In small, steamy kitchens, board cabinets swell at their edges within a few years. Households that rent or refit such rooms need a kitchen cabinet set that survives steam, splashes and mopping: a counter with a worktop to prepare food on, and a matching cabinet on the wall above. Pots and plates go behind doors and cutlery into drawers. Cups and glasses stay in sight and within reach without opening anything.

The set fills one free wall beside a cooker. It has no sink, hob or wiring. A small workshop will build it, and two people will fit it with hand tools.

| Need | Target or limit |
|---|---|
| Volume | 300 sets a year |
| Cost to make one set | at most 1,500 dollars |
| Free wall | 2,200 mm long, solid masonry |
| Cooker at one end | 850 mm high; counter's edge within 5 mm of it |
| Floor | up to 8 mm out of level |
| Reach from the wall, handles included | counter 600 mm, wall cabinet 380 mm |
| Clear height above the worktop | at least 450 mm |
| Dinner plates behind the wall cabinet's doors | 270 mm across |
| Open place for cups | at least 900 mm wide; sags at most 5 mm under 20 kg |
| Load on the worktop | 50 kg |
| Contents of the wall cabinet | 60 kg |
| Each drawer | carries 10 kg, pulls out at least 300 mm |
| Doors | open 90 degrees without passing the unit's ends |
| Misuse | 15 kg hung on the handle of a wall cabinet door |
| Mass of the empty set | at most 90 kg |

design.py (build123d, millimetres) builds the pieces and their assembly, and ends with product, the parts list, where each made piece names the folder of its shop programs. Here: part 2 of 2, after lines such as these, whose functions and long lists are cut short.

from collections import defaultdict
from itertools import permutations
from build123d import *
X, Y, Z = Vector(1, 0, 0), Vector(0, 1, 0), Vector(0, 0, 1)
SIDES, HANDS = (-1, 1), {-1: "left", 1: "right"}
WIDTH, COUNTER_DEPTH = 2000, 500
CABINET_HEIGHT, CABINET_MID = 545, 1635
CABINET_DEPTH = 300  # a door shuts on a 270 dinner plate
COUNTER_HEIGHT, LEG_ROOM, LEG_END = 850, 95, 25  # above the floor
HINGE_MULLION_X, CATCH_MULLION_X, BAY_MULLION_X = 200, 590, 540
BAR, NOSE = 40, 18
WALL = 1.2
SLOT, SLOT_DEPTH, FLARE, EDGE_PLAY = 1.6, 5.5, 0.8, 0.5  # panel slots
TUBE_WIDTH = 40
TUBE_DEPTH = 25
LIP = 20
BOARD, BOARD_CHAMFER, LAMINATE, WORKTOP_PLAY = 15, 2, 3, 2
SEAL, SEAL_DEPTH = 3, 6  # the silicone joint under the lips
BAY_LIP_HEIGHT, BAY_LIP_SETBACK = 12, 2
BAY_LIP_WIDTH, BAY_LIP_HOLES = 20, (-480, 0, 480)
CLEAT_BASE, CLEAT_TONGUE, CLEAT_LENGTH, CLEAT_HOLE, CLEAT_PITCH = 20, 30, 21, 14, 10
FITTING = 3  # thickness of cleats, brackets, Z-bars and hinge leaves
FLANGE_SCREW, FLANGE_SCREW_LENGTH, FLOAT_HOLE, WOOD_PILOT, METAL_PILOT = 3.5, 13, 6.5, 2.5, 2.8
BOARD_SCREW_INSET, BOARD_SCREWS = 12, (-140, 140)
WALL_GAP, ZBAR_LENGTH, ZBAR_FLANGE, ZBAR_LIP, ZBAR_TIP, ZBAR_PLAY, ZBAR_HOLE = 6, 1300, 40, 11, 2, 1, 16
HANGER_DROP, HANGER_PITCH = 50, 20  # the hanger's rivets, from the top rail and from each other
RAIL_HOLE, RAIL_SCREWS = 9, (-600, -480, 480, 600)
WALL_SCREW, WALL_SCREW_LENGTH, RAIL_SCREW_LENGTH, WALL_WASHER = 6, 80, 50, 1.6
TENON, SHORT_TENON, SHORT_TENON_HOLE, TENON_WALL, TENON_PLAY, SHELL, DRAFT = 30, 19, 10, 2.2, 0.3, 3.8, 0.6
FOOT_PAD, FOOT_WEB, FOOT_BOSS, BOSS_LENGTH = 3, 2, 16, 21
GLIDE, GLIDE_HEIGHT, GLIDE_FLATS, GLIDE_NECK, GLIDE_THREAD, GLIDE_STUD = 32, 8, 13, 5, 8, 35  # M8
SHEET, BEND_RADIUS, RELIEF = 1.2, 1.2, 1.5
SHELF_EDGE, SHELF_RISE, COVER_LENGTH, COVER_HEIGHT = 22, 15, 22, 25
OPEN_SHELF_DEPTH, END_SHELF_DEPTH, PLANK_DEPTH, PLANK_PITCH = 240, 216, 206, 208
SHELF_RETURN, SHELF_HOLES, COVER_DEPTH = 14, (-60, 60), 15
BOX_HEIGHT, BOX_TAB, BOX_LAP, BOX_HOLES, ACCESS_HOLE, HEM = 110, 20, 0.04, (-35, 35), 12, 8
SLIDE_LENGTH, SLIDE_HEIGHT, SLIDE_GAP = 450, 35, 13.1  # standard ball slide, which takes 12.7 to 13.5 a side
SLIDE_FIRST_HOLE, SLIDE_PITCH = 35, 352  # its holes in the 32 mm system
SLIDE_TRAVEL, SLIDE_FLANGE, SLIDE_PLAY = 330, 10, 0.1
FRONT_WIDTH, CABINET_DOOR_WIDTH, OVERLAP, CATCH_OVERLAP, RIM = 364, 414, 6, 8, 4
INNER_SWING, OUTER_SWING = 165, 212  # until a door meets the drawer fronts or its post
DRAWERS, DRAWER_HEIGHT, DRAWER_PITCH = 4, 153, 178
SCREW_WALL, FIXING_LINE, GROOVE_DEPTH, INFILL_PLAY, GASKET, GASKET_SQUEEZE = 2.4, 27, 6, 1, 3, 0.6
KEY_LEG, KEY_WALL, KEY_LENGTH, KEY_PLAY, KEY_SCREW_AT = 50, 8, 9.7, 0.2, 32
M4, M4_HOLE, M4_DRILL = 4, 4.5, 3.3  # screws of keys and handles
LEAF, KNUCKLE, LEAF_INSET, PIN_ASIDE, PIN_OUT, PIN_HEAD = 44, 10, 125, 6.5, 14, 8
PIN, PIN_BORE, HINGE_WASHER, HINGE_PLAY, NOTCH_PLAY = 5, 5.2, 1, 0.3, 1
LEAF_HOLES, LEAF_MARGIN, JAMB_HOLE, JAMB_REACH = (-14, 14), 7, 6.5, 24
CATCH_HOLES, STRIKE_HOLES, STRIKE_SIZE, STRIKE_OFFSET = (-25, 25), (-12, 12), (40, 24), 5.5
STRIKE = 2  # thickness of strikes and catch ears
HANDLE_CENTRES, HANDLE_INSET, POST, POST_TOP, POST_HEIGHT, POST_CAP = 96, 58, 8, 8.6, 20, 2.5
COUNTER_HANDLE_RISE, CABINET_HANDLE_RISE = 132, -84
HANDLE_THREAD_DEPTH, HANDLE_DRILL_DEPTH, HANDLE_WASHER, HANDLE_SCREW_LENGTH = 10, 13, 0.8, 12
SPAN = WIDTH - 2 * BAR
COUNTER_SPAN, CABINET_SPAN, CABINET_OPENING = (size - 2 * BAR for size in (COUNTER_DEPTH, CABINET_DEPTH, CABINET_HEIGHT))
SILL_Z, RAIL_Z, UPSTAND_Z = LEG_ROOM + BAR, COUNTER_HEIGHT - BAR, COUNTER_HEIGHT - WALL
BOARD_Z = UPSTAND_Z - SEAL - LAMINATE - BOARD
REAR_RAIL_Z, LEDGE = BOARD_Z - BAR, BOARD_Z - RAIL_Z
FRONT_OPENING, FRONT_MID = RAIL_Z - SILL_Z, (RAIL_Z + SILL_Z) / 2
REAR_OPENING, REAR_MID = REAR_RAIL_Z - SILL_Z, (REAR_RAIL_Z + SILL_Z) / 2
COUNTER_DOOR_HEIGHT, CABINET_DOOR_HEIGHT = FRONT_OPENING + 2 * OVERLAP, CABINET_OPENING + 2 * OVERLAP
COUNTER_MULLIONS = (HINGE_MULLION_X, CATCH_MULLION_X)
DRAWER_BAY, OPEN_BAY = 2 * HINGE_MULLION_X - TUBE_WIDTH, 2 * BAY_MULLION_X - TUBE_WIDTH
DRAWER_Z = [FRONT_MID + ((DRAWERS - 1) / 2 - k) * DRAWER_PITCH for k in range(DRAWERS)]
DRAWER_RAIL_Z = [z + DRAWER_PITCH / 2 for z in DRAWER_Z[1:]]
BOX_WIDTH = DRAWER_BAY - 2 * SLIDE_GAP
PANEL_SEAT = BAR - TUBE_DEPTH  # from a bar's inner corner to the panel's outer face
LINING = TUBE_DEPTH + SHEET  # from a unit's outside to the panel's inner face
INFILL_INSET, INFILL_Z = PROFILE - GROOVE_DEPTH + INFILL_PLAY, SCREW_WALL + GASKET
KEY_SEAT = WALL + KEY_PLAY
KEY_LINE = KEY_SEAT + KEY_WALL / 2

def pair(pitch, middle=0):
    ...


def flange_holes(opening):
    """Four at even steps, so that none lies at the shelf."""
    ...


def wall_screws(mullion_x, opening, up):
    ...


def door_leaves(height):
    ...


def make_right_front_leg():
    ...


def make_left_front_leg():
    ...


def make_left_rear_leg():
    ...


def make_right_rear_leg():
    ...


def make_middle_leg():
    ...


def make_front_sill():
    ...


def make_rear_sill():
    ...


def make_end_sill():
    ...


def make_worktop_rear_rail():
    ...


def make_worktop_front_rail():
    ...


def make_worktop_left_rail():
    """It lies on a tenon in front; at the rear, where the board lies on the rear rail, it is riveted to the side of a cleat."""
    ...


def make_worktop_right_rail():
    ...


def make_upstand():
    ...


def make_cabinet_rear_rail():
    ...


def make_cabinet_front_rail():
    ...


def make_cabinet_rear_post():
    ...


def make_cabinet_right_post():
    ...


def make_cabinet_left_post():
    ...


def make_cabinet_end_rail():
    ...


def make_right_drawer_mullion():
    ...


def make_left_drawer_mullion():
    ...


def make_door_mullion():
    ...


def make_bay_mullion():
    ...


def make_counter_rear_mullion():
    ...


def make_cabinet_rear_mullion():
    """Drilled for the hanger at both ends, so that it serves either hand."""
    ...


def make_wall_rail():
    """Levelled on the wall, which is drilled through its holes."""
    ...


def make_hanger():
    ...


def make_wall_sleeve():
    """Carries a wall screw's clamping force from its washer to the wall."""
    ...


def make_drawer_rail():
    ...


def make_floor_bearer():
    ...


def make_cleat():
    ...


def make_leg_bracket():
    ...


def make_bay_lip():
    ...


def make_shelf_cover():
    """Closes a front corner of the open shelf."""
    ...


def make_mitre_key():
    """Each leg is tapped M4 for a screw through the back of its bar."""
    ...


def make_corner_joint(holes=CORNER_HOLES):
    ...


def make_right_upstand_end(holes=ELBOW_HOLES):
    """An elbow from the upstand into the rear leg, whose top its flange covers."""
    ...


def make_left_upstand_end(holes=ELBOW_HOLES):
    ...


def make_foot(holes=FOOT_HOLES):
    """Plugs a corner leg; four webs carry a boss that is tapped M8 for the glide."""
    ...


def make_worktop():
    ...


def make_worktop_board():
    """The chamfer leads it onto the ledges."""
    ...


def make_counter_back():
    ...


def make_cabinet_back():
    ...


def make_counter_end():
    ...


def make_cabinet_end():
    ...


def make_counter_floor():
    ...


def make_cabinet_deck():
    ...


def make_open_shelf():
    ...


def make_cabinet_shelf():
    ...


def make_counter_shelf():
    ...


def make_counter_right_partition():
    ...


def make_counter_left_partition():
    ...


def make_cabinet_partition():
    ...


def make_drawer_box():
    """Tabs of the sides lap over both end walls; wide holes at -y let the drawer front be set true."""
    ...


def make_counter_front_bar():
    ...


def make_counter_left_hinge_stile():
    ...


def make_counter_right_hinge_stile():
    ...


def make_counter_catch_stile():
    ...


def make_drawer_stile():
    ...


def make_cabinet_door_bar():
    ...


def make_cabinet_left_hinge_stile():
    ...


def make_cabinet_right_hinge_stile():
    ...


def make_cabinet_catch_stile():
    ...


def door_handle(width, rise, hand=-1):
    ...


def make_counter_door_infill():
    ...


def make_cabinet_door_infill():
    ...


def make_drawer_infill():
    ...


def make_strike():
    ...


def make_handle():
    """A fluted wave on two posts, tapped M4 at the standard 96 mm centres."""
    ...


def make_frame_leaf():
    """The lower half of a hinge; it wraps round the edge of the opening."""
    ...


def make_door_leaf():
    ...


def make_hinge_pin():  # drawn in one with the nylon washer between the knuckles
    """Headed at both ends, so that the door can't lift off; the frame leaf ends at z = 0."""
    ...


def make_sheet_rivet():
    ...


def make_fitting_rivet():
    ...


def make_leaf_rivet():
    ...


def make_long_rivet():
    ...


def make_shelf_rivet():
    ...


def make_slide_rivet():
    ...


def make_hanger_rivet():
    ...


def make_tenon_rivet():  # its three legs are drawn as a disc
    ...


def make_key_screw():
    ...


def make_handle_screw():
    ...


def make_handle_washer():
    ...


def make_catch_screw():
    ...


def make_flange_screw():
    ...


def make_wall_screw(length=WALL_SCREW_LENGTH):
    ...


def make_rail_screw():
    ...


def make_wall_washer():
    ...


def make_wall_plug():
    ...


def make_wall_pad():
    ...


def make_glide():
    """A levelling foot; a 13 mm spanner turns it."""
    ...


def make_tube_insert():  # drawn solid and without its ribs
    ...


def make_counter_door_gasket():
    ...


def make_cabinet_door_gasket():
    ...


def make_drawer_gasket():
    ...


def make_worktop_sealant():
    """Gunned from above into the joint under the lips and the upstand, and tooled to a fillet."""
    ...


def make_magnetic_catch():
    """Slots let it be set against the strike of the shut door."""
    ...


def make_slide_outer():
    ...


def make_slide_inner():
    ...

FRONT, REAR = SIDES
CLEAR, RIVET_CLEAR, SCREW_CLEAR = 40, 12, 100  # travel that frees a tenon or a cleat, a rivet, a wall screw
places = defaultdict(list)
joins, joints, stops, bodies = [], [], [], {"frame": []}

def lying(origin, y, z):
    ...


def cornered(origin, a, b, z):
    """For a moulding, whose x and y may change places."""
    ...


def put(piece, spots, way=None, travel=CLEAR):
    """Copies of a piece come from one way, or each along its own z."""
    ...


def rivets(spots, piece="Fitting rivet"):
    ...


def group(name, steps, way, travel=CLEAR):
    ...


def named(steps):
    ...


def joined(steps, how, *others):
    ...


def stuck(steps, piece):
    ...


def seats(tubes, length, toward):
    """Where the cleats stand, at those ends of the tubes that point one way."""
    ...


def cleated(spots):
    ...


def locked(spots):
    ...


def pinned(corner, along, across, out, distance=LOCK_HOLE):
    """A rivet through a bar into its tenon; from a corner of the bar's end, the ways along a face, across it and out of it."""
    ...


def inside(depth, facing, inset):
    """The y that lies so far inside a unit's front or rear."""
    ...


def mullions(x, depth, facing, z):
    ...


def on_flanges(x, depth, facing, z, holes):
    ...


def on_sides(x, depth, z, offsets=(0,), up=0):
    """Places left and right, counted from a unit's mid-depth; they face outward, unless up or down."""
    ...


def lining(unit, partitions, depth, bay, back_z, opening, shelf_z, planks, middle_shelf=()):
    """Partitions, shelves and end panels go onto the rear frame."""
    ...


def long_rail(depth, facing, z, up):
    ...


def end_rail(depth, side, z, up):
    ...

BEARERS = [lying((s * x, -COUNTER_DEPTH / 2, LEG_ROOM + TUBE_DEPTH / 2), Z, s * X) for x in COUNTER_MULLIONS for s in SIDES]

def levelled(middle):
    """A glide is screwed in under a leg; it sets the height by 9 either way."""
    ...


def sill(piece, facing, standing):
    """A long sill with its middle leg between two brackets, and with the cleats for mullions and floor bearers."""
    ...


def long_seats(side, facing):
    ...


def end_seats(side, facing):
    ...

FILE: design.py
def legs(facing):
    """The corner legs close a frame from both ends."""
    steps = []
    for s in SIDES:
        piece = f"{HANDS[s]} {'rear' if facing == REAR else 'front'} leg".capitalize()
        origin, side, face = Vector(s * SPAN / 2, inside(COUNTER_DEPTH, facing, BAR)), s * X, facing * Y
        leg = put(piece, [lying(origin, face, side)]) + cleated(long_seats(s, facing) + end_seats(s, facing))
        leg += joined(put("Foot", [cornered(origin + LEG_END * Z, side, face, -Z)]), "press", f"{piece}-1")
        leg += pinned(origin + LEG_END * Z, Z, side, -face) + levelled(origin + BAR / 2 * (side + face))
        if facing == FRONT:
            corner = put("Corner joint", [cornered(origin + RAIL_Z * Z, side, -Y, Z)])
            leg += joined(corner, "press", f"{piece}-1", "Worktop front rail-1", f"Worktop {HANDS[s]} rail-1")
        steps += group(piece.lower(), leg, side) + locked(long_seats(s, facing))
    return steps


def backed(piece, z):
    """The back slides in from one end, along the slots of two rails."""
    return put(piece, [lying((0, -TUBE_DEPTH, z), Z, -Y)], X, WIDTH)


def counter_rear_frame():
    uprights = mullions(HINGE_MULLION_X, COUNTER_DEPTH, REAR, REAR_MID)
    below, above = (seats(uprights, REAR_OPENING, up * Z) for up in SIDES)
    steps = sill("Rear sill", REAR, below) + put("Counter rear mullion", uprights, Z)
    rail = put("Worktop rear rail", [long_rail(COUNTER_DEPTH, REAR, REAR_RAIL_Z, 1)]) + cleated(above)
    return steps + group("worktop rear rail", rail, Z) + locked(below + above) + backed("Counter back", REAR_MID) + legs(REAR)


def counter_front_frame():
    inner, outer = (mullions(x, COUNTER_DEPTH, FRONT, FRONT_MID) for x in COUNTER_MULLIONS)
    rungs = [lying((0, TUBE_DEPTH / 2 - COUNTER_DEPTH, z), Y, Z) for z in DRAWER_RAIL_Z]
    left, right = (seats(rungs, DRAWER_BAY, s * X) for s in SIDES)
    below, above = (seats(inner + outer, FRONT_OPENING, up * Z) for up in SIDES)
    ladder = put("Left drawer mullion", inner[:1]) + cleated(left) + put("Drawer rail", rungs, X)
    ladder += group("right drawer mullion", put("Right drawer mullion", inner[1:]) + cleated(right), X)
    ladder += locked(left + right)
    steps = sill("Front sill", FRONT, below) + put("Door mullion", outer, Z) + group("drawer ladder", ladder, Z)
    rail = put("Worktop front rail", [long_rail(COUNTER_DEPTH, FRONT, RAIL_Z, 1)]) + cleated(above)
    return steps + group("worktop front rail", rail, Z) + locked(below + above) + legs(FRONT)


def worktop():
    """The top slides in on the ledges, where its screws let it swell and shrink; the upstand goes over its rear edge."""
    middle = (BAR - COUNTER_DEPTH) / 2
    top = put("Worktop board", [Pos(0, middle, BOARD_Z)])
    top += joined(put("Worktop", [Pos(0, middle, BOARD_Z + BOARD)]), "glue", "Worktop board-1")
    screws = on_sides(SPAN / 2 - BOARD_SCREW_INSET, COUNTER_DEPTH, BOARD_Z - WALL, BOARD_SCREWS, up=-1)
    upstand, locks = put("Upstand", [lying(UPSTAND_Z * Z, -Y, Z)]), []
    for s in SIDES:
        hand = HANDS[s].capitalize()
        end = put(f"{hand} upstand end", [cornered((s * SPAN / 2, 0, UPSTAND_Z), Z, -Y, s * X)])
        upstand += joined(end, "press", "Upstand-1", f"{hand} rear leg-1")
        upstand += pinned(Vector(s * SPAN / 2, 0, UPSTAND_Z), -s * X, Z, Y)
        locks += pinned(Vector(s * WIDTH / 2, 0, UPSTAND_Z), -Z, -Y, s * X, SHORT_TENON_HOLE)
    return group("worktop", top, -Y, COUNTER_DEPTH) + put("Flange screw", screws) + group("upstand", upstand, Z) + locks


def counter():
    """Built from the wall forward; the front frame shuts the panels in."""
    depth, partitions = COUNTER_DEPTH, ["Counter left partition", "Counter right partition"]
    ends = {way: seats(BEARERS, COUNTER_SPAN, way * Y) + end_seats(-1, way) + end_seats(1, way) for way in SIDES}
    steps = counter_rear_frame() + put("Floor bearer", BEARERS, -Y)
    for s in SIDES:
        steps += put("End sill", [end_rail(depth, s, SILL_Z, -1)], -Y)
        steps += put(f"Worktop {HANDS[s]} rail", [end_rail(depth, s, RAIL_Z, 1)], -Y)
    steps += locked(ends[REAR]) + put("Counter floor", [Pos(0, -depth / 2, LEG_ROOM + TUBE_DEPTH)], -Y, depth) + worktop()
    steps += lining("Counter", partitions, depth, DRAWER_BAY, REAR_MID, REAR_OPENING, FRONT_MID, pair(PLANK_PITCH))
    steps += group("counter front", counter_front_frame(), -Y) + locked(ends[FRONT])
    for side in (-X, X):
        corner = SPAN / 2 * side + Vector(0, BAR - depth, RAIL_Z)
        steps += pinned(corner, -side, -Y, -Z) + pinned(corner + BAR * (side - Y), -Z, Y, side)
        steps += pinned(corner + BAR * (side + Z), Y, -Z, side)
    steps += rivets(on_sides(HINGE_MULLION_X, depth, LEG_ROOM + LINING + SHEET, SHELF_HOLES, up=1), "Long rivet")
    steps += rivets(on_sides(CATCH_MULLION_X, depth, LEG_ROOM + LINING, SHELF_HOLES, up=1), "Sheet rivet")
    steps += rivets(on_flanges(HINGE_MULLION_X, depth, FRONT, REAR_MID, flange_holes(REAR_OPENING)), "Sheet rivet")
    sealant = put("Worktop sealant", [Pos(0, (LIP - depth) / 2, UPSTAND_Z - SEAL)])
    joined(sealant, "glue", "Worktop-1", "Worktop front rail-1", "Worktop left rail-1", "Worktop right rail-1", "Upstand-1")
    return steps + [{"put": named(sealant), "in_place": "poured"}]


def cabinet_frame(facing, rail, mullion, posts):
    """The wall cabinet's front or rear: two rails, two mullions, and two posts with their corner joints."""
    heights = dict(zip(SIDES, pair(CABINET_OPENING, CABINET_MID)))
    uprights = mullions(BAY_MULLION_X, CABINET_DEPTH, facing, CABINET_MID)
    rails, ends = {}, {up: seats(uprights, CABINET_OPENING, up * Z) for up in SIDES}
    for up, z in heights.items():
        at = long_rail(CABINET_DEPTH, facing, z, up)
        rails[up] = put(rail, [at]) + cleated(ends[up])
        if facing == FRONT:
            lip = at * Pos(0, BAR - BAY_LIP_SETBACK) * Rot(X=180)
            rails[up] += put("Bay lip", [lip])
            rails[up] += rivets([lip * Pos(x, CLEAT_HOLE, WALL) for x in BAY_LIP_HOLES], "Sheet rivet")
    steps = rails[-1] + put(mullion, uprights, Z) + group(rail.lower(), rails[1], Z) + locked(ends[-1] + ends[1])
    if facing == REAR:
        steps += backed("Cabinet back", CABINET_MID)
    end_rails = (f"Cabinet end rail-{k}" for k in (1, 2, 3, 4))
    for s, piece in zip(SIDES, posts):
        origin = Vector(s * SPAN / 2, inside(CABINET_DEPTH, facing, BAR))
        post, corners = put(piece, [lying(origin + CABINET_MID * Z, facing * Y, s * X)]), []
        for up, z in heights.items():
            corner = put("Corner joint", [cornered(origin + z * Z, s * X, facing * Y, up * Z)])
            corners += joined(corner, "press", *named(post), named(rails[up])[0], next(end_rails))
        steps += group(named(post)[0].lower(), post + corners, s * X)
    return steps


def cabinet():
    depth, middle, opening = CABINET_DEPTH, CABINET_MID, CABINET_OPENING
    floor, ceiling = pair(opening + 2 * PANEL_SEAT, middle)
    steps = cabinet_frame(REAR, "Cabinet rear rail", "Cabinet rear mullion", ["Cabinet rear post"] * 2)
    steps += put("Cabinet end rail", [end_rail(depth, s, middle + up * opening / 2, up) for s in SIDES for up in SIDES], -Y)
    steps += put("Cabinet deck", [Pos(0, -depth / 2, z) for z in (floor, ceiling - SHEET)], -Y, depth)
    open_shelf = put("Open shelf", [lying((0, -depth / 2, middle + SHELF_RISE), Y, -Z)], -Y, depth)
    covers = [(x, -(depth + OPEN_SHELF_DEPTH) / 2 - WALL, middle + SHELF_RISE - SHELF_EDGE / 2)
              for x in pair(OPEN_BAY - COVER_LENGTH - 2 * EDGE_PLAY)]
    open_shelf += joined(put("Shelf cover", [lying(spot, Z, Y) for spot in covers], -Y), "glue", "Open shelf-1")
    steps += lining("Cabinet", ["Cabinet partition"] * 2, depth, OPEN_BAY, middle, opening, middle, [0], open_shelf)
    for up, z in zip(SIDES, (floor, ceiling)):
        steps += rivets(on_sides(BAY_MULLION_X, depth, z, SHELF_HOLES, up), "Sheet rivet")
    front = cabinet_frame(FRONT, "Cabinet front rail", "Bay mullion", ["Cabinet left post", "Cabinet right post"])
    steps += group("cabinet front", front, -Y)
    for a, b, c in [(s * X, facing * Y, up * Z) for s in SIDES for facing in SIDES for up in SIDES]:
        corner = Vector(0, -depth / 2, middle) + (WIDTH * a + depth * b + CABINET_HEIGHT * c) / 2
        for along, across, out in ((a, b, c), (b, a, c), (c, b, a)):  # set from the top, the underside and the ends
            steps += pinned(corner - BAR * along, -along, -across, out)
    return steps + rivets(on_flanges(BAY_MULLION_X, depth, FRONT, middle, flange_holes(opening)), "Sheet rivet")


def stile(at, width, side):
    return at * lying(side * width / 2 * X, -side * X, Z)

def framed(name, at, width, height, bar, stiles, kind, handle, turn=0):
    """Four mitred bars are cramped shut round the infill and screwed to their keys; a gasket wedges the infill."""
    uprights = {s: put(stiles[s], [stile(at, width, s)], Z, 2 * KEY_LEG) for s in SIDES}
    bars, screws = {}, []
    for up in SIDES:
        bars[up] = put(bar, [at * lying(up * height / 2 * Y, -up * Y, Z)])
        for s in SIDES:
            corner = at * Pos(s * width / 2, up * height / 2)
            key = corner * lying((-s * KEY_SEAT, -up * KEY_SEAT, WALL + KEY_LENGTH / 2), -up * Y, -s * X)
            bars[up] += put("Mitre key", [key], s * X, 2 * KEY_LEG)
            screws += [corner * Pos(-s * x, -up * y) * Rot(X=180) for x, y in permutations((KEY_SCREW_AT, KEY_LINE))]
    steps = bars[-1] + uprights[-1] + uprights[1]
    steps += put(f"{kind} infill", [at * Pos(Z=INFILL_Z + LAMINATE / 2) * Rot(Y=turn)], Z, height)
    steps += group(f"{name} top bar", bars[1], Z, 2 * KEY_LEG) + put("Key screw", screws)
    steps += [{"put": named(put(f"{kind} gasket", [at * Pos(Z=INFILL_Z - GASKET / 2)])), "in_place": "threaded"}]
    steps += put("Handle", [at * handle * Pos(Z=INFILL_Z + LAMINATE)])
    behind = [at * handle * Pos(x, 0, INFILL_Z) * Rot(X=180) for x in pair(HANDLE_CENTRES)]
    return steps + put("Handle washer", behind) + put("Handle screw", [spot * Pos(Z=HANDLE_WASHER) for spot in behind])


def door(name, edge, hand, swing, post, unit, bar, depth, middle, width, height, rise):
    """A door with its hinges and catch; edge is the x of its hinged side, which hand names, and it shuts on post."""
    at = lying((edge - hand * width / 2, -depth - RIM, middle), Z, -Y)
    stiles = {hand: f"{unit} {HANDS[hand]} hinge stile", -hand: f"{unit} catch stile"}
    handle = door_handle(width, rise, hand)
    front = framed(name, at, width, height, bar, stiles, f"{unit} door", handle, turn=180 if hand > 0 else 0)
    plate_at = stile(at, width, -hand) * Pos(0, FIXING_LINE, -STRIKE)
    strike = put("Strike", [plate_at], Y)
    front += strike + put("Catch screw", [plate_at * Pos(x, 0) * Rot(X=180) for x in STRIKE_HOLES])
    axis, fixed, on_jamb = Vector(edge + hand * PIN_ASIDE, -depth - PIN_OUT, middle), [], []
    for z in door_leaves(height):
        upper, lower = (lying(axis + (z - drop) * Z, Y, -hand * Z) for drop in (0, LEAF + HINGE_WASHER))
        half = named(put("Frame leaf", [lower]) + put("Hinge pin", [Pos(lower.position + LEAF / 2 * Z)]))
        leaf = named(put("Door leaf", [upper]))
        on_door = [upper * lying((PIN_ASIDE + FIXING_LINE, PIN_OUT - RIM + FITTING, hole), Z, Y) for hole in LEAF_HOLES]
        front += [{"put": leaf + half, "from": tuple(Y), "travel": CLEAR}]
        front += joined(rivets(on_door, "Leaf rivet"), "stake", *leaf, every(stiles[hand])[-1])  # set blind
        on_jamb += [lower * lying((PIN_ASIDE + OVERLAP + FITTING, PIN_OUT + JAMB_HOLE, hole), Z, X) for hole in LEAF_HOLES]
        fixed += half
    jamb = lying((edge - hand * (width - CATCH_OVERLAP), TUBE_DEPTH / 2 - depth, middle), -Y, hand * X)
    catch = put("Magnetic catch", [jamb])
    steps = catch + put("Catch screw", [jamb * Pos(x, 0, STRIKE) for x in CATCH_HOLES])
    bodies[name] = [copy for copy in named(front) if copy not in fixed]
    joints.append({"name": name, "type": "hinge", "on": "frame", "moves": name, "at": axis, "axis": hand * Z,
                   "range": [0, swing], "holds_by": named(catch + strike)})
    stops.append({"joint": name, "at": 0, "between": [every(stiles[-hand])[-1], post]})
    return steps + group(name, front, -Y) + rivets(on_jamb)  # the door is held open while these are set


def runners(piece, spots):
    """A slide is parted at its release lever and each member riveted on, the rivets' low heads inside it."""
    return put(piece, spots) + rivets([at * Pos(x, 0, SHEET) for at in spots for x in pair(SLIDE_PITCH)], "Slide rivet")


def drawer(name, z):
    at, stiles = lying((0, -COUNTER_DEPTH - RIM, z), Z, -Y), dict.fromkeys(SIDES, "Drawer stile")
    steps = framed(name, at, FRONT_WIDTH, DRAWER_HEIGHT, "Counter front bar", stiles, "Drawer", Pos())
    middle = at.position + SLIDE_LENGTH / 2 * Y
    tabs = [at * Pos(x, y) for x in pair(FRONT_WIDTH - 2 * FIXING_LINE) for y in BOX_HOLES]
    steps += put("Drawer box", [Pos(middle - BOX_HEIGHT / 2 * Z)], Y)
    steps += put("Flange screw", [tab * Pos(Z=-2 * SHEET - BOX_LAP) * Rot(X=180) for tab in tabs])
    steps += rivets([tab * Pos(Z=-SLIDE_LENGTH) * Rot(X=180) for tab in tabs], "Sheet rivet")
    inner = [lying(middle + s * BOX_WIDTH / 2 * X, s * Z, s * X) for s in SIDES]
    steps += runners("Slide inner", inner)
    fixed = runners("Slide outer", [spot * Pos(Z=SLIDE_GAP) * Rot(X=180) for spot in inner])
    slide = [every("Slide outer")[-1], every("Slide inner")[-1]]
    bodies[name] = named(steps)
    joints.append({"name": name, "type": "slide", "on": "frame", "moves": name, "at": middle, "axis": -Y,
                   "range": [0, SLIDE_TRAVEL], "holds_by": slide})
    stops.append({"joint": name, "at": SLIDE_TRAVEL, "between": slide})
    return fixed + group(name, steps, -Y, COUNTER_DEPTH)


def plugs(spots):
    return put("Wall plug", [lying((x, WALL_GAP, z), Z, -Y) for x, z in spots], travel=SCREW_CLEAR)


def wall_screwed(screw, spots, y):
    heads = [lying((x, y, z), Z, -Y) for x, z in spots]
    return put("Wall washer", heads) + put(screw, [at * Pos(Z=WALL_WASHER) for at in heads], travel=SCREW_CLEAR)


def wall_fixings(mullion_x, opening, up, middle):
    """The pads that a unit leans on; and its two screws, for which the wall is drilled through its back."""
    spots = [(x, middle + z) for x, z in wall_screws(mullion_x, opening, up)]
    pads = put("Wall pad", [lying((x, 0, spots[0][1]), Z, -Y) for x in pair(2 * mullion_x)], Y)
    sleeves = put("Wall sleeve", [lying((x, WALL_GAP, z), Z, -Y) for x, z in spots])
    return pads, plugs(spots) + sleeves + wall_screwed("Wall screw", spots, -LINING)


def hung_cabinet():
    """The rail is levelled on the wall first; the cabinet is hooked onto it, and two screws keep it from lifting."""
    rivet_z = CABINET_MID + CABINET_OPENING / 2 - HANGER_DROP
    hanger_z = rivet_z - ZBAR_HOLE
    ledge = hanger_z - ZBAR_LIP - ZBAR_PLAY
    spots = [(x, ledge - ZBAR_HOLE) for x in RAIL_SCREWS]
    steps = plugs(spots) + put("Wall rail", [lying((0, WALL_GAP, ledge), -Y, Z)], -Y)
    steps += wall_screwed("Rail screw", spots, WALL_GAP - FITTING)
    unit = cabinet() + put("Hanger", [lying((0, 0, hanger_z), Y, -Z)], Y)
    heads = [lying((x, FITTING, rivet_z), Z, Y) for middle in pair(2 * BAY_MULLION_X) for x in pair(HANGER_PITCH, middle)]
    pads, screws = wall_fixings(BAY_MULLION_X, CABINET_OPENING, -1, CABINET_MID)
    unit += rivets(heads, "Hanger rivet") + stuck(pads, "Cabinet rear mullion")
    hook_on = {"put": ["@wall cabinet"], "path": [(ZBAR_LIP + FITTING) * Z, -CLEAR * Y]}
    return steps + [{"group": "wall cabinet", "steps": unit}, hook_on] + screws


def fitted_kitchen():
    steps = counter()
    pads, screws = wall_fixings(HINGE_MULLION_X, REAR_OPENING, 1, REAR_MID)
    steps += stuck(pads, "Counter rear mullion") + screws + hung_cabinet()
    for k, z in enumerate(DRAWER_Z, 1):
        steps += drawer(f"drawer {k}", z)
    low = ("Counter", "Counter front bar", COUNTER_DEPTH, FRONT_MID, FRONT_WIDTH, COUNTER_DOOR_HEIGHT, COUNTER_HANDLE_RISE)
    high = ("Cabinet", "Cabinet door bar", CABINET_DEPTH, CABINET_MID, CABINET_DOOR_WIDTH, CABINET_DOOR_HEIGHT,
            CABINET_HANDLE_RISE)
    outer, inner = SPAN / 2 + OVERLAP, HINGE_MULLION_X + TUBE_WIDTH / 2 - OVERLAP
    for s, door_mullion, bay_mullion in zip(SIDES, every("Door mullion"), every("Bay mullion")):
        steps += door(f"{HANDS[s]} inner door", s * inner, -s, INNER_SWING, door_mullion, *low)
        steps += door(f"{HANDS[s]} outer door", s * outer, s, OUTER_SWING, door_mullion, *low)
        steps += door(f"{HANDS[s]} upper door", s * outer, s, OUTER_SWING, bay_mullion, *high)
    return steps


def every(piece):
    return [f"{piece}-{k + 1}" for k in range(len(places[piece]))]


def copies(piece, shape):
    return [place * shape for place in places[piece]]


if __name__ == "__main__":
    order = fitted_kitchen()
    assembly = Compound(children=[
        *copies("Right front leg", make_right_front_leg()),  # Right front leg
        *copies("Left front leg", make_left_front_leg()),  # Left front leg
        *copies("Left rear leg", make_left_rear_leg()),  # Left rear leg
        *copies("Right rear leg", make_right_rear_leg()),  # Right rear leg
        *copies("Middle leg", make_middle_leg()),  # Middle leg
        *copies("Front sill", make_front_sill()),  # Front sill
        *copies("Rear sill", make_rear_sill()),  # Rear sill
        *copies("End sill", make_end_sill()),  # End sill
        *copies("Worktop rear rail", make_worktop_rear_rail()),  # Worktop rear rail
        *copies("Worktop front rail", make_worktop_front_rail()),  # Worktop front rail
        *copies("Worktop left rail", make_worktop_left_rail()),  # Worktop left rail
        *copies("Worktop right rail", make_worktop_right_rail()),  # Worktop right rail
        *copies("Upstand", make_upstand()),  # Upstand
        *copies("Cabinet rear rail", make_cabinet_rear_rail()),  # Cabinet rear rail
        *copies("Cabinet front rail", make_cabinet_front_rail()),  # Cabinet front rail
        *copies("Cabinet rear post", make_cabinet_rear_post()),  # Cabinet rear post
        *copies("Cabinet right post", make_cabinet_right_post()),  # Cabinet right post
        *copies("Cabinet left post", make_cabinet_left_post()),  # Cabinet left post
        *copies("Cabinet end rail", make_cabinet_end_rail()),  # Cabinet end rail
        *copies("Right drawer mullion", make_right_drawer_mullion()),  # Right drawer mullion
        *copies("Left drawer mullion", make_left_drawer_mullion()),  # Left drawer mullion
        *copies("Door mullion", make_door_mullion()),  # Door mullion
        *copies("Bay mullion", make_bay_mullion()),  # Bay mullion
        *copies("Counter rear mullion", make_counter_rear_mullion()),  # Counter rear mullion
        *copies("Cabinet rear mullion", make_cabinet_rear_mullion()),  # Cabinet rear mullion
        *copies("Drawer rail", make_drawer_rail()),  # Drawer rail
        *copies("Floor bearer", make_floor_bearer()),  # Floor bearer
        *copies("Cleat", make_cleat()),  # Cleat
        *copies("Leg bracket", make_leg_bracket()),  # Leg bracket
        *copies("Wall rail", make_wall_rail()),  # Wall rail
        *copies("Hanger", make_hanger()),  # Hanger
        *copies("Wall sleeve", make_wall_sleeve()),  # Wall sleeve
        *copies("Shelf cover", make_shelf_cover()),  # Shelf cover
        *copies("Bay lip", make_bay_lip()),  # Bay lip
        *copies("Mitre key", make_mitre_key()),  # Mitre key
        *copies("Corner joint", make_corner_joint()),  # Corner joint
        *copies("Right upstand end", make_right_upstand_end()),  # Right upstand end
        *copies("Left upstand end", make_left_upstand_end()),  # Left upstand end
        *copies("Foot", make_foot()),  # Foot
        *copies("Worktop", make_worktop()),  # Worktop
        *copies("Worktop board", make_worktop_board()),  # Worktop board
        *copies("Counter back", make_counter_back()),  # Counter back
        *copies("Cabinet back", make_cabinet_back()),  # Cabinet back
        *copies("Counter end", make_counter_end()),  # Counter end
        *copies("Cabinet end", make_cabinet_end()),  # Cabinet end
        *copies("Counter floor", make_counter_floor()),  # Counter floor
        *copies("Cabinet deck", make_cabinet_deck()),  # Cabinet deck
        *copies("Open shelf", make_open_shelf()),  # Open shelf
        *copies("Cabinet shelf", make_cabinet_shelf()),  # Cabinet shelf
        *copies("Counter shelf", make_counter_shelf()),  # Counter shelf
        *copies("Counter right partition", make_counter_right_partition()),  # Counter right partition
        *copies("Counter left partition", make_counter_left_partition()),  # Counter left partition
        *copies("Cabinet partition", make_cabinet_partition()),  # Cabinet partition
        *copies("Drawer box", make_drawer_box()),  # Drawer box
        *copies("Counter front bar", make_counter_front_bar()),  # Counter front bar
        *copies("Counter left hinge stile", make_counter_left_hinge_stile()),  # Counter left hinge stile
        *copies("Counter right hinge stile", make_counter_right_hinge_stile()),  # Counter right hinge stile
        *copies("Counter catch stile", make_counter_catch_stile()),  # Counter catch stile
        *copies("Drawer stile", make_drawer_stile()),  # Drawer stile
        *copies("Cabinet door bar", make_cabinet_door_bar()),  # Cabinet door bar
        *copies("Cabinet left hinge stile", make_cabinet_left_hinge_stile()),  # Cabinet left hinge stile
        *copies("Cabinet right hinge stile", make_cabinet_right_hinge_stile()),  # Cabinet right hinge stile
        *copies("Cabinet catch stile", make_cabinet_catch_stile()),  # Cabinet catch stile
        *copies("Counter door infill", make_counter_door_infill()),  # Counter door infill
        *copies("Cabinet door infill", make_cabinet_door_infill()),  # Cabinet door infill
        *copies("Drawer infill", make_drawer_infill()),  # Drawer infill
        *copies("Strike", make_strike()),  # Strike
        *copies("Handle", make_handle()),  # Handle
        *copies("Frame leaf", make_frame_leaf()),  # Frame leaf
        *copies("Door leaf", make_door_leaf()),  # Door leaf
        *copies("Hinge pin", make_hinge_pin()),  # Hinge pin
        *copies("Sheet rivet", make_sheet_rivet()),  # Sheet rivet
        *copies("Fitting rivet", make_fitting_rivet()),  # Fitting rivet
        *copies("Leaf rivet", make_leaf_rivet()),  # Leaf rivet
        *copies("Long rivet", make_long_rivet()),  # Long rivet
        *copies("Shelf rivet", make_shelf_rivet()),  # Shelf rivet
        *copies("Slide rivet", make_slide_rivet()),  # Slide rivet
        *copies("Hanger rivet", make_hanger_rivet()),  # Hanger rivet
        *copies("Tenon rivet", make_tenon_rivet()),  # Tenon rivet
        *copies("Key screw", make_key_screw()),  # Key screw
        *copies("Handle screw", make_handle_screw()),  # Handle screw
        *copies("Handle washer", make_handle_washer()),  # Handle washer
        *copies("Catch screw", make_catch_screw()),  # Catch screw
        *copies("Flange screw", make_flange_screw()),  # Flange screw
        *copies("Wall screw", make_wall_screw()),  # Wall screw
        *copies("Rail screw", make_rail_screw()),  # Rail screw
        *copies("Wall washer", make_wall_washer()),  # Wall washer
        *copies("Wall plug", make_wall_plug()),  # Wall plug
        *copies("Wall pad", make_wall_pad()),  # Wall pad
        *copies("Glide", make_glide()),  # Glide
        *copies("Tube insert", make_tube_insert()),  # Tube insert
        *copies("Counter door gasket", make_counter_door_gasket()),  # Counter door gasket
        *copies("Cabinet door gasket", make_cabinet_door_gasket()),  # Cabinet door gasket
        *copies("Drawer gasket", make_drawer_gasket()),  # Drawer gasket
        *copies("Worktop sealant", make_worktop_sealant()),  # Worktop sealant
        *copies("Magnetic catch", make_magnetic_catch()),  # Magnetic catch
        *copies("Slide outer", make_slide_outer()),  # Slide outer
        *copies("Slide inner", make_slide_inner()),  # Slide inner
    ])

    def made(material, finish, *names):
        return {name: {"folder": name.lower().replace(" ", "_"), "material": material, "finish": finish} for name in names}

    def bought(name, material, finish, **more):
        return {"bought": name, "material": material, "finish": finish, **more}

    def bought_rivet(size, kind="ISO 15977 class H"):  # AlMg3.5 with a steel mandrel
        return bought(f"blind rivet {kind} {size}", "aluminium 5052-H32", "aluminium", set=True)

    def bought_gasket(width, height):
        length = 2 * (width + height - 4 * INFILL_INSET)
        return bought(f"wedge gasket for a {GASKET} gap, {length} off the coil", "rubber EPDM", "black rubber")

    def thread(male, d, pitch, start, end, x=0):
        return {"male": male, "d": d, "pitch": pitch, "from": [x, 0, start], "to": [x, 0, end]}

    BRONZE, HINGE = "#857659 anodised aluminium", "two-knuckle hinge for aluminium cabinet doors, 89 x 10, with riveted pin"
    stud = GLIDE_HEIGHT + GLIDE_NECK
    slide = {"bought": "ball-bearing drawer slide 450 x 35 x 12.7, 25 kg a pair, with hold-in detent",
             "material": "steel DC01", "finish": "zinc steel"}
    ratings = [(["Worktop-1"], 500), (["Counter floor-1"], 400), (every("Counter shelf"), 100), (every("Drawer box"), 100),
               (["Open shelf-1"], 200), (["Cabinet deck-1"], 300), (every("Cabinet shelf"), 80)]  # newtons on each copy
    product = {
        "name": "Aluminium-framed kitchen cabinet set",
        "yearly": 300,
        "pieces": {
            **made("aluminium 6063-T6", BRONZE,
                   "Left front leg", "Right front leg", "Left rear leg", "Right rear leg", "Middle leg",
                   "Front sill", "Rear sill", "End sill", "Drawer rail", "Upstand",
                   "Worktop front rail", "Worktop left rail", "Worktop right rail", "Worktop rear rail",
                   "Left drawer mullion", "Right drawer mullion", "Door mullion", "Bay mullion", "Bay lip",
                   "Cabinet front rail", "Cabinet end rail", "Cabinet left post", "Cabinet right post", "Cabinet rear post",
                   "Counter front bar", "Counter left hinge stile", "Counter right hinge stile", "Counter catch stile",
                   "Cabinet door bar", "Cabinet left hinge stile", "Cabinet right hinge stile", "Cabinet catch stile",
                   "Drawer stile"),
            **made("aluminium 6063-T6", "#c8c9cc anodised aluminium",
                   "Cabinet rear rail", "Counter rear mullion", "Cabinet rear mullion", "Floor bearer", "Shelf cover"),
            **made("aluminium 6063-T6", "aluminium", "Cleat", "Leg bracket", "Mitre key", "Wall rail", "Hanger", "Wall sleeve"),
            **made("aluminium 5052-H32", "aluminium",
                   "Counter back", "Counter floor", "Counter left partition", "Counter right partition", "Counter shelf",
                   "Cabinet back", "Cabinet deck", "Cabinet partition", "Cabinet shelf", "Open shelf", "Drawer box"),
            **made("aluminium 5052-H32", "#a89e90 paint", "Counter end", "Cabinet end"),
            **made("phenolic laminate", "#a89e90 plastic",  # compact laminate with melamine faces
                   "Worktop", "Counter door infill", "Cabinet door infill", "Drawer infill"),
            **made("plywood", "plywood", "Worktop board"),
            **made("PA6", "black plastic", "Corner joint", "Left upstand end", "Right upstand end", "Foot"),
            **made("steel DC01", "zinc steel", "Strike"),
            "Handle": bought("cabinet handle, brass-plated, M4 at 96 centres", "zinc", "brass",
                             threads=[thread(False, M4, 0.7, 0, HANDLE_THREAD_DEPTH, x) for x in pair(HANDLE_CENTRES)]),
            "Frame leaf": bought(HINGE, "aluminium 6063-T6", BRONZE),
            "Door leaf": bought(HINGE, "aluminium 6063-T6", BRONZE),
            "Hinge pin": bought(HINGE, "stainless steel 304", "stainless steel"),
            "Sheet rivet": bought_rivet("3.2 x 6"),
            "Fitting rivet": bought_rivet("3.2 x 8"),
            "Long rivet": bought_rivet("3.2 x 8"),

            "Shelf rivet": bought_rivet("3.2 x 8"),
            "Leaf rivet": bought_rivet("3.2 x 10"),
            "Slide rivet": bought_rivet("4 x 6"),
            "Hanger rivet": bought_rivet("4 x 8"),
            "Tenon rivet": bought_rivet("4 x 16", "for plastics, load-spreading,"),
            "Key screw": {"bought": "ISO7380 M4x8"},
            "Handle screw": {"bought": "ISO7045 M4x12"},
            "Handle washer": {"bought": "ISO7089 M4"},
            "Catch screw": {"bought": "TAPPING 2.9x9.5"},
            "Flange screw": bought("flange-head tapping screw 3.5 x 13", "bolt steel 23MnB4", "zinc steel",
                                   threads=[thread(True, FLANGE_SCREW, -1.3, 0, -FLANGE_SCREW_LENGTH)]),
            "Wall screw": {"bought": "TAPPING 6x80"},
            "Rail screw": {"bought": "TAPPING 6x50"},
            "Wall washer": bought("washer ISO 7093 M6", "mild steel S235", "zinc steel"),
            "Wall plug": bought("nylon wall plug 8 x 40", "PA6", "grey plastic"),
            "Wall pad": {"bought": "FOOT 20x6"},
            "Glide": bought("levelling foot M8 x 35, base 32", "mild steel S235", "zinc steel", grams=25,
                            threads=[thread(True, GLIDE_THREAD, 1.25, stud, stud + GLIDE_STUD)]),  # its base is nylon
            "Tube insert": bought("threaded insert M8 for 40 x 40 tube", "PA6", "black plastic", grams=18,
                                  threads=[thread(False, GLIDE_THREAD, 1.25, -FOOT_PAD, BOSS_LENGTH)]),
            "Counter door gasket": bought_gasket(FRONT_WIDTH, COUNTER_DOOR_HEIGHT),
            "Cabinet door gasket": bought_gasket(CABINET_DOOR_WIDTH, CABINET_DOOR_HEIGHT),
            "Drawer gasket": bought_gasket(FRONT_WIDTH, DRAWER_HEIGHT),
            "Worktop sealant": {"bought": "neutral-cure food-safe silicone", "material": "silicone", "finish": "clear"},
            "Magnetic catch": {"bought": "magnetic cupboard catch, 20 N", "grams": 15,
                               "material": "ABS", "finish": "brown plastic"},  # with a ferrite and steel poles
            "Slide outer": slide,
            "Slide inner": slide,
        },
        "bodies": bodies,
        "joins": joins,
        "joints": joints,
        "stops": stops,
        "order": order,
        "show": [
            {"move": {f"drawer {k}": SLIDE_TRAVEL * k / DRAWERS for k in range(1, DRAWERS + 1)}, "seconds": 1.5},
            {"move": {"left upper door": 110, "right upper door": 110}, "seconds": 1.5},
            {"move": {"left outer door": 110, "right outer door": 110, "left inner door": 80, "right inner door": 80},
             "seconds": 1.5},
            {"move": {joint["name"]: 0 for joint in joints}, "seconds": 2},
        ],
        "carries": [{"on": loaded, "newtons": each * len(loaded)} for loaded, each in ratings],
        "spec": {"size": [WIDTH, None, None], "mates": [["Handle-1", "holes 96"], ["Handle-1", "M4"]],
                 "loads": [{"on": every("Handle")[-1], "newtons": 150, "way": [0, 0, -1]}]},  # a hand hangs on a wall door
        "stands": False,  # the cabinet hangs; the counter stands on its feet, and two screws stop it tipping
        "mounted": every("Wall rail") + every("Wall sleeve") + every("Rail screw") + every("Wall screw"),
    }
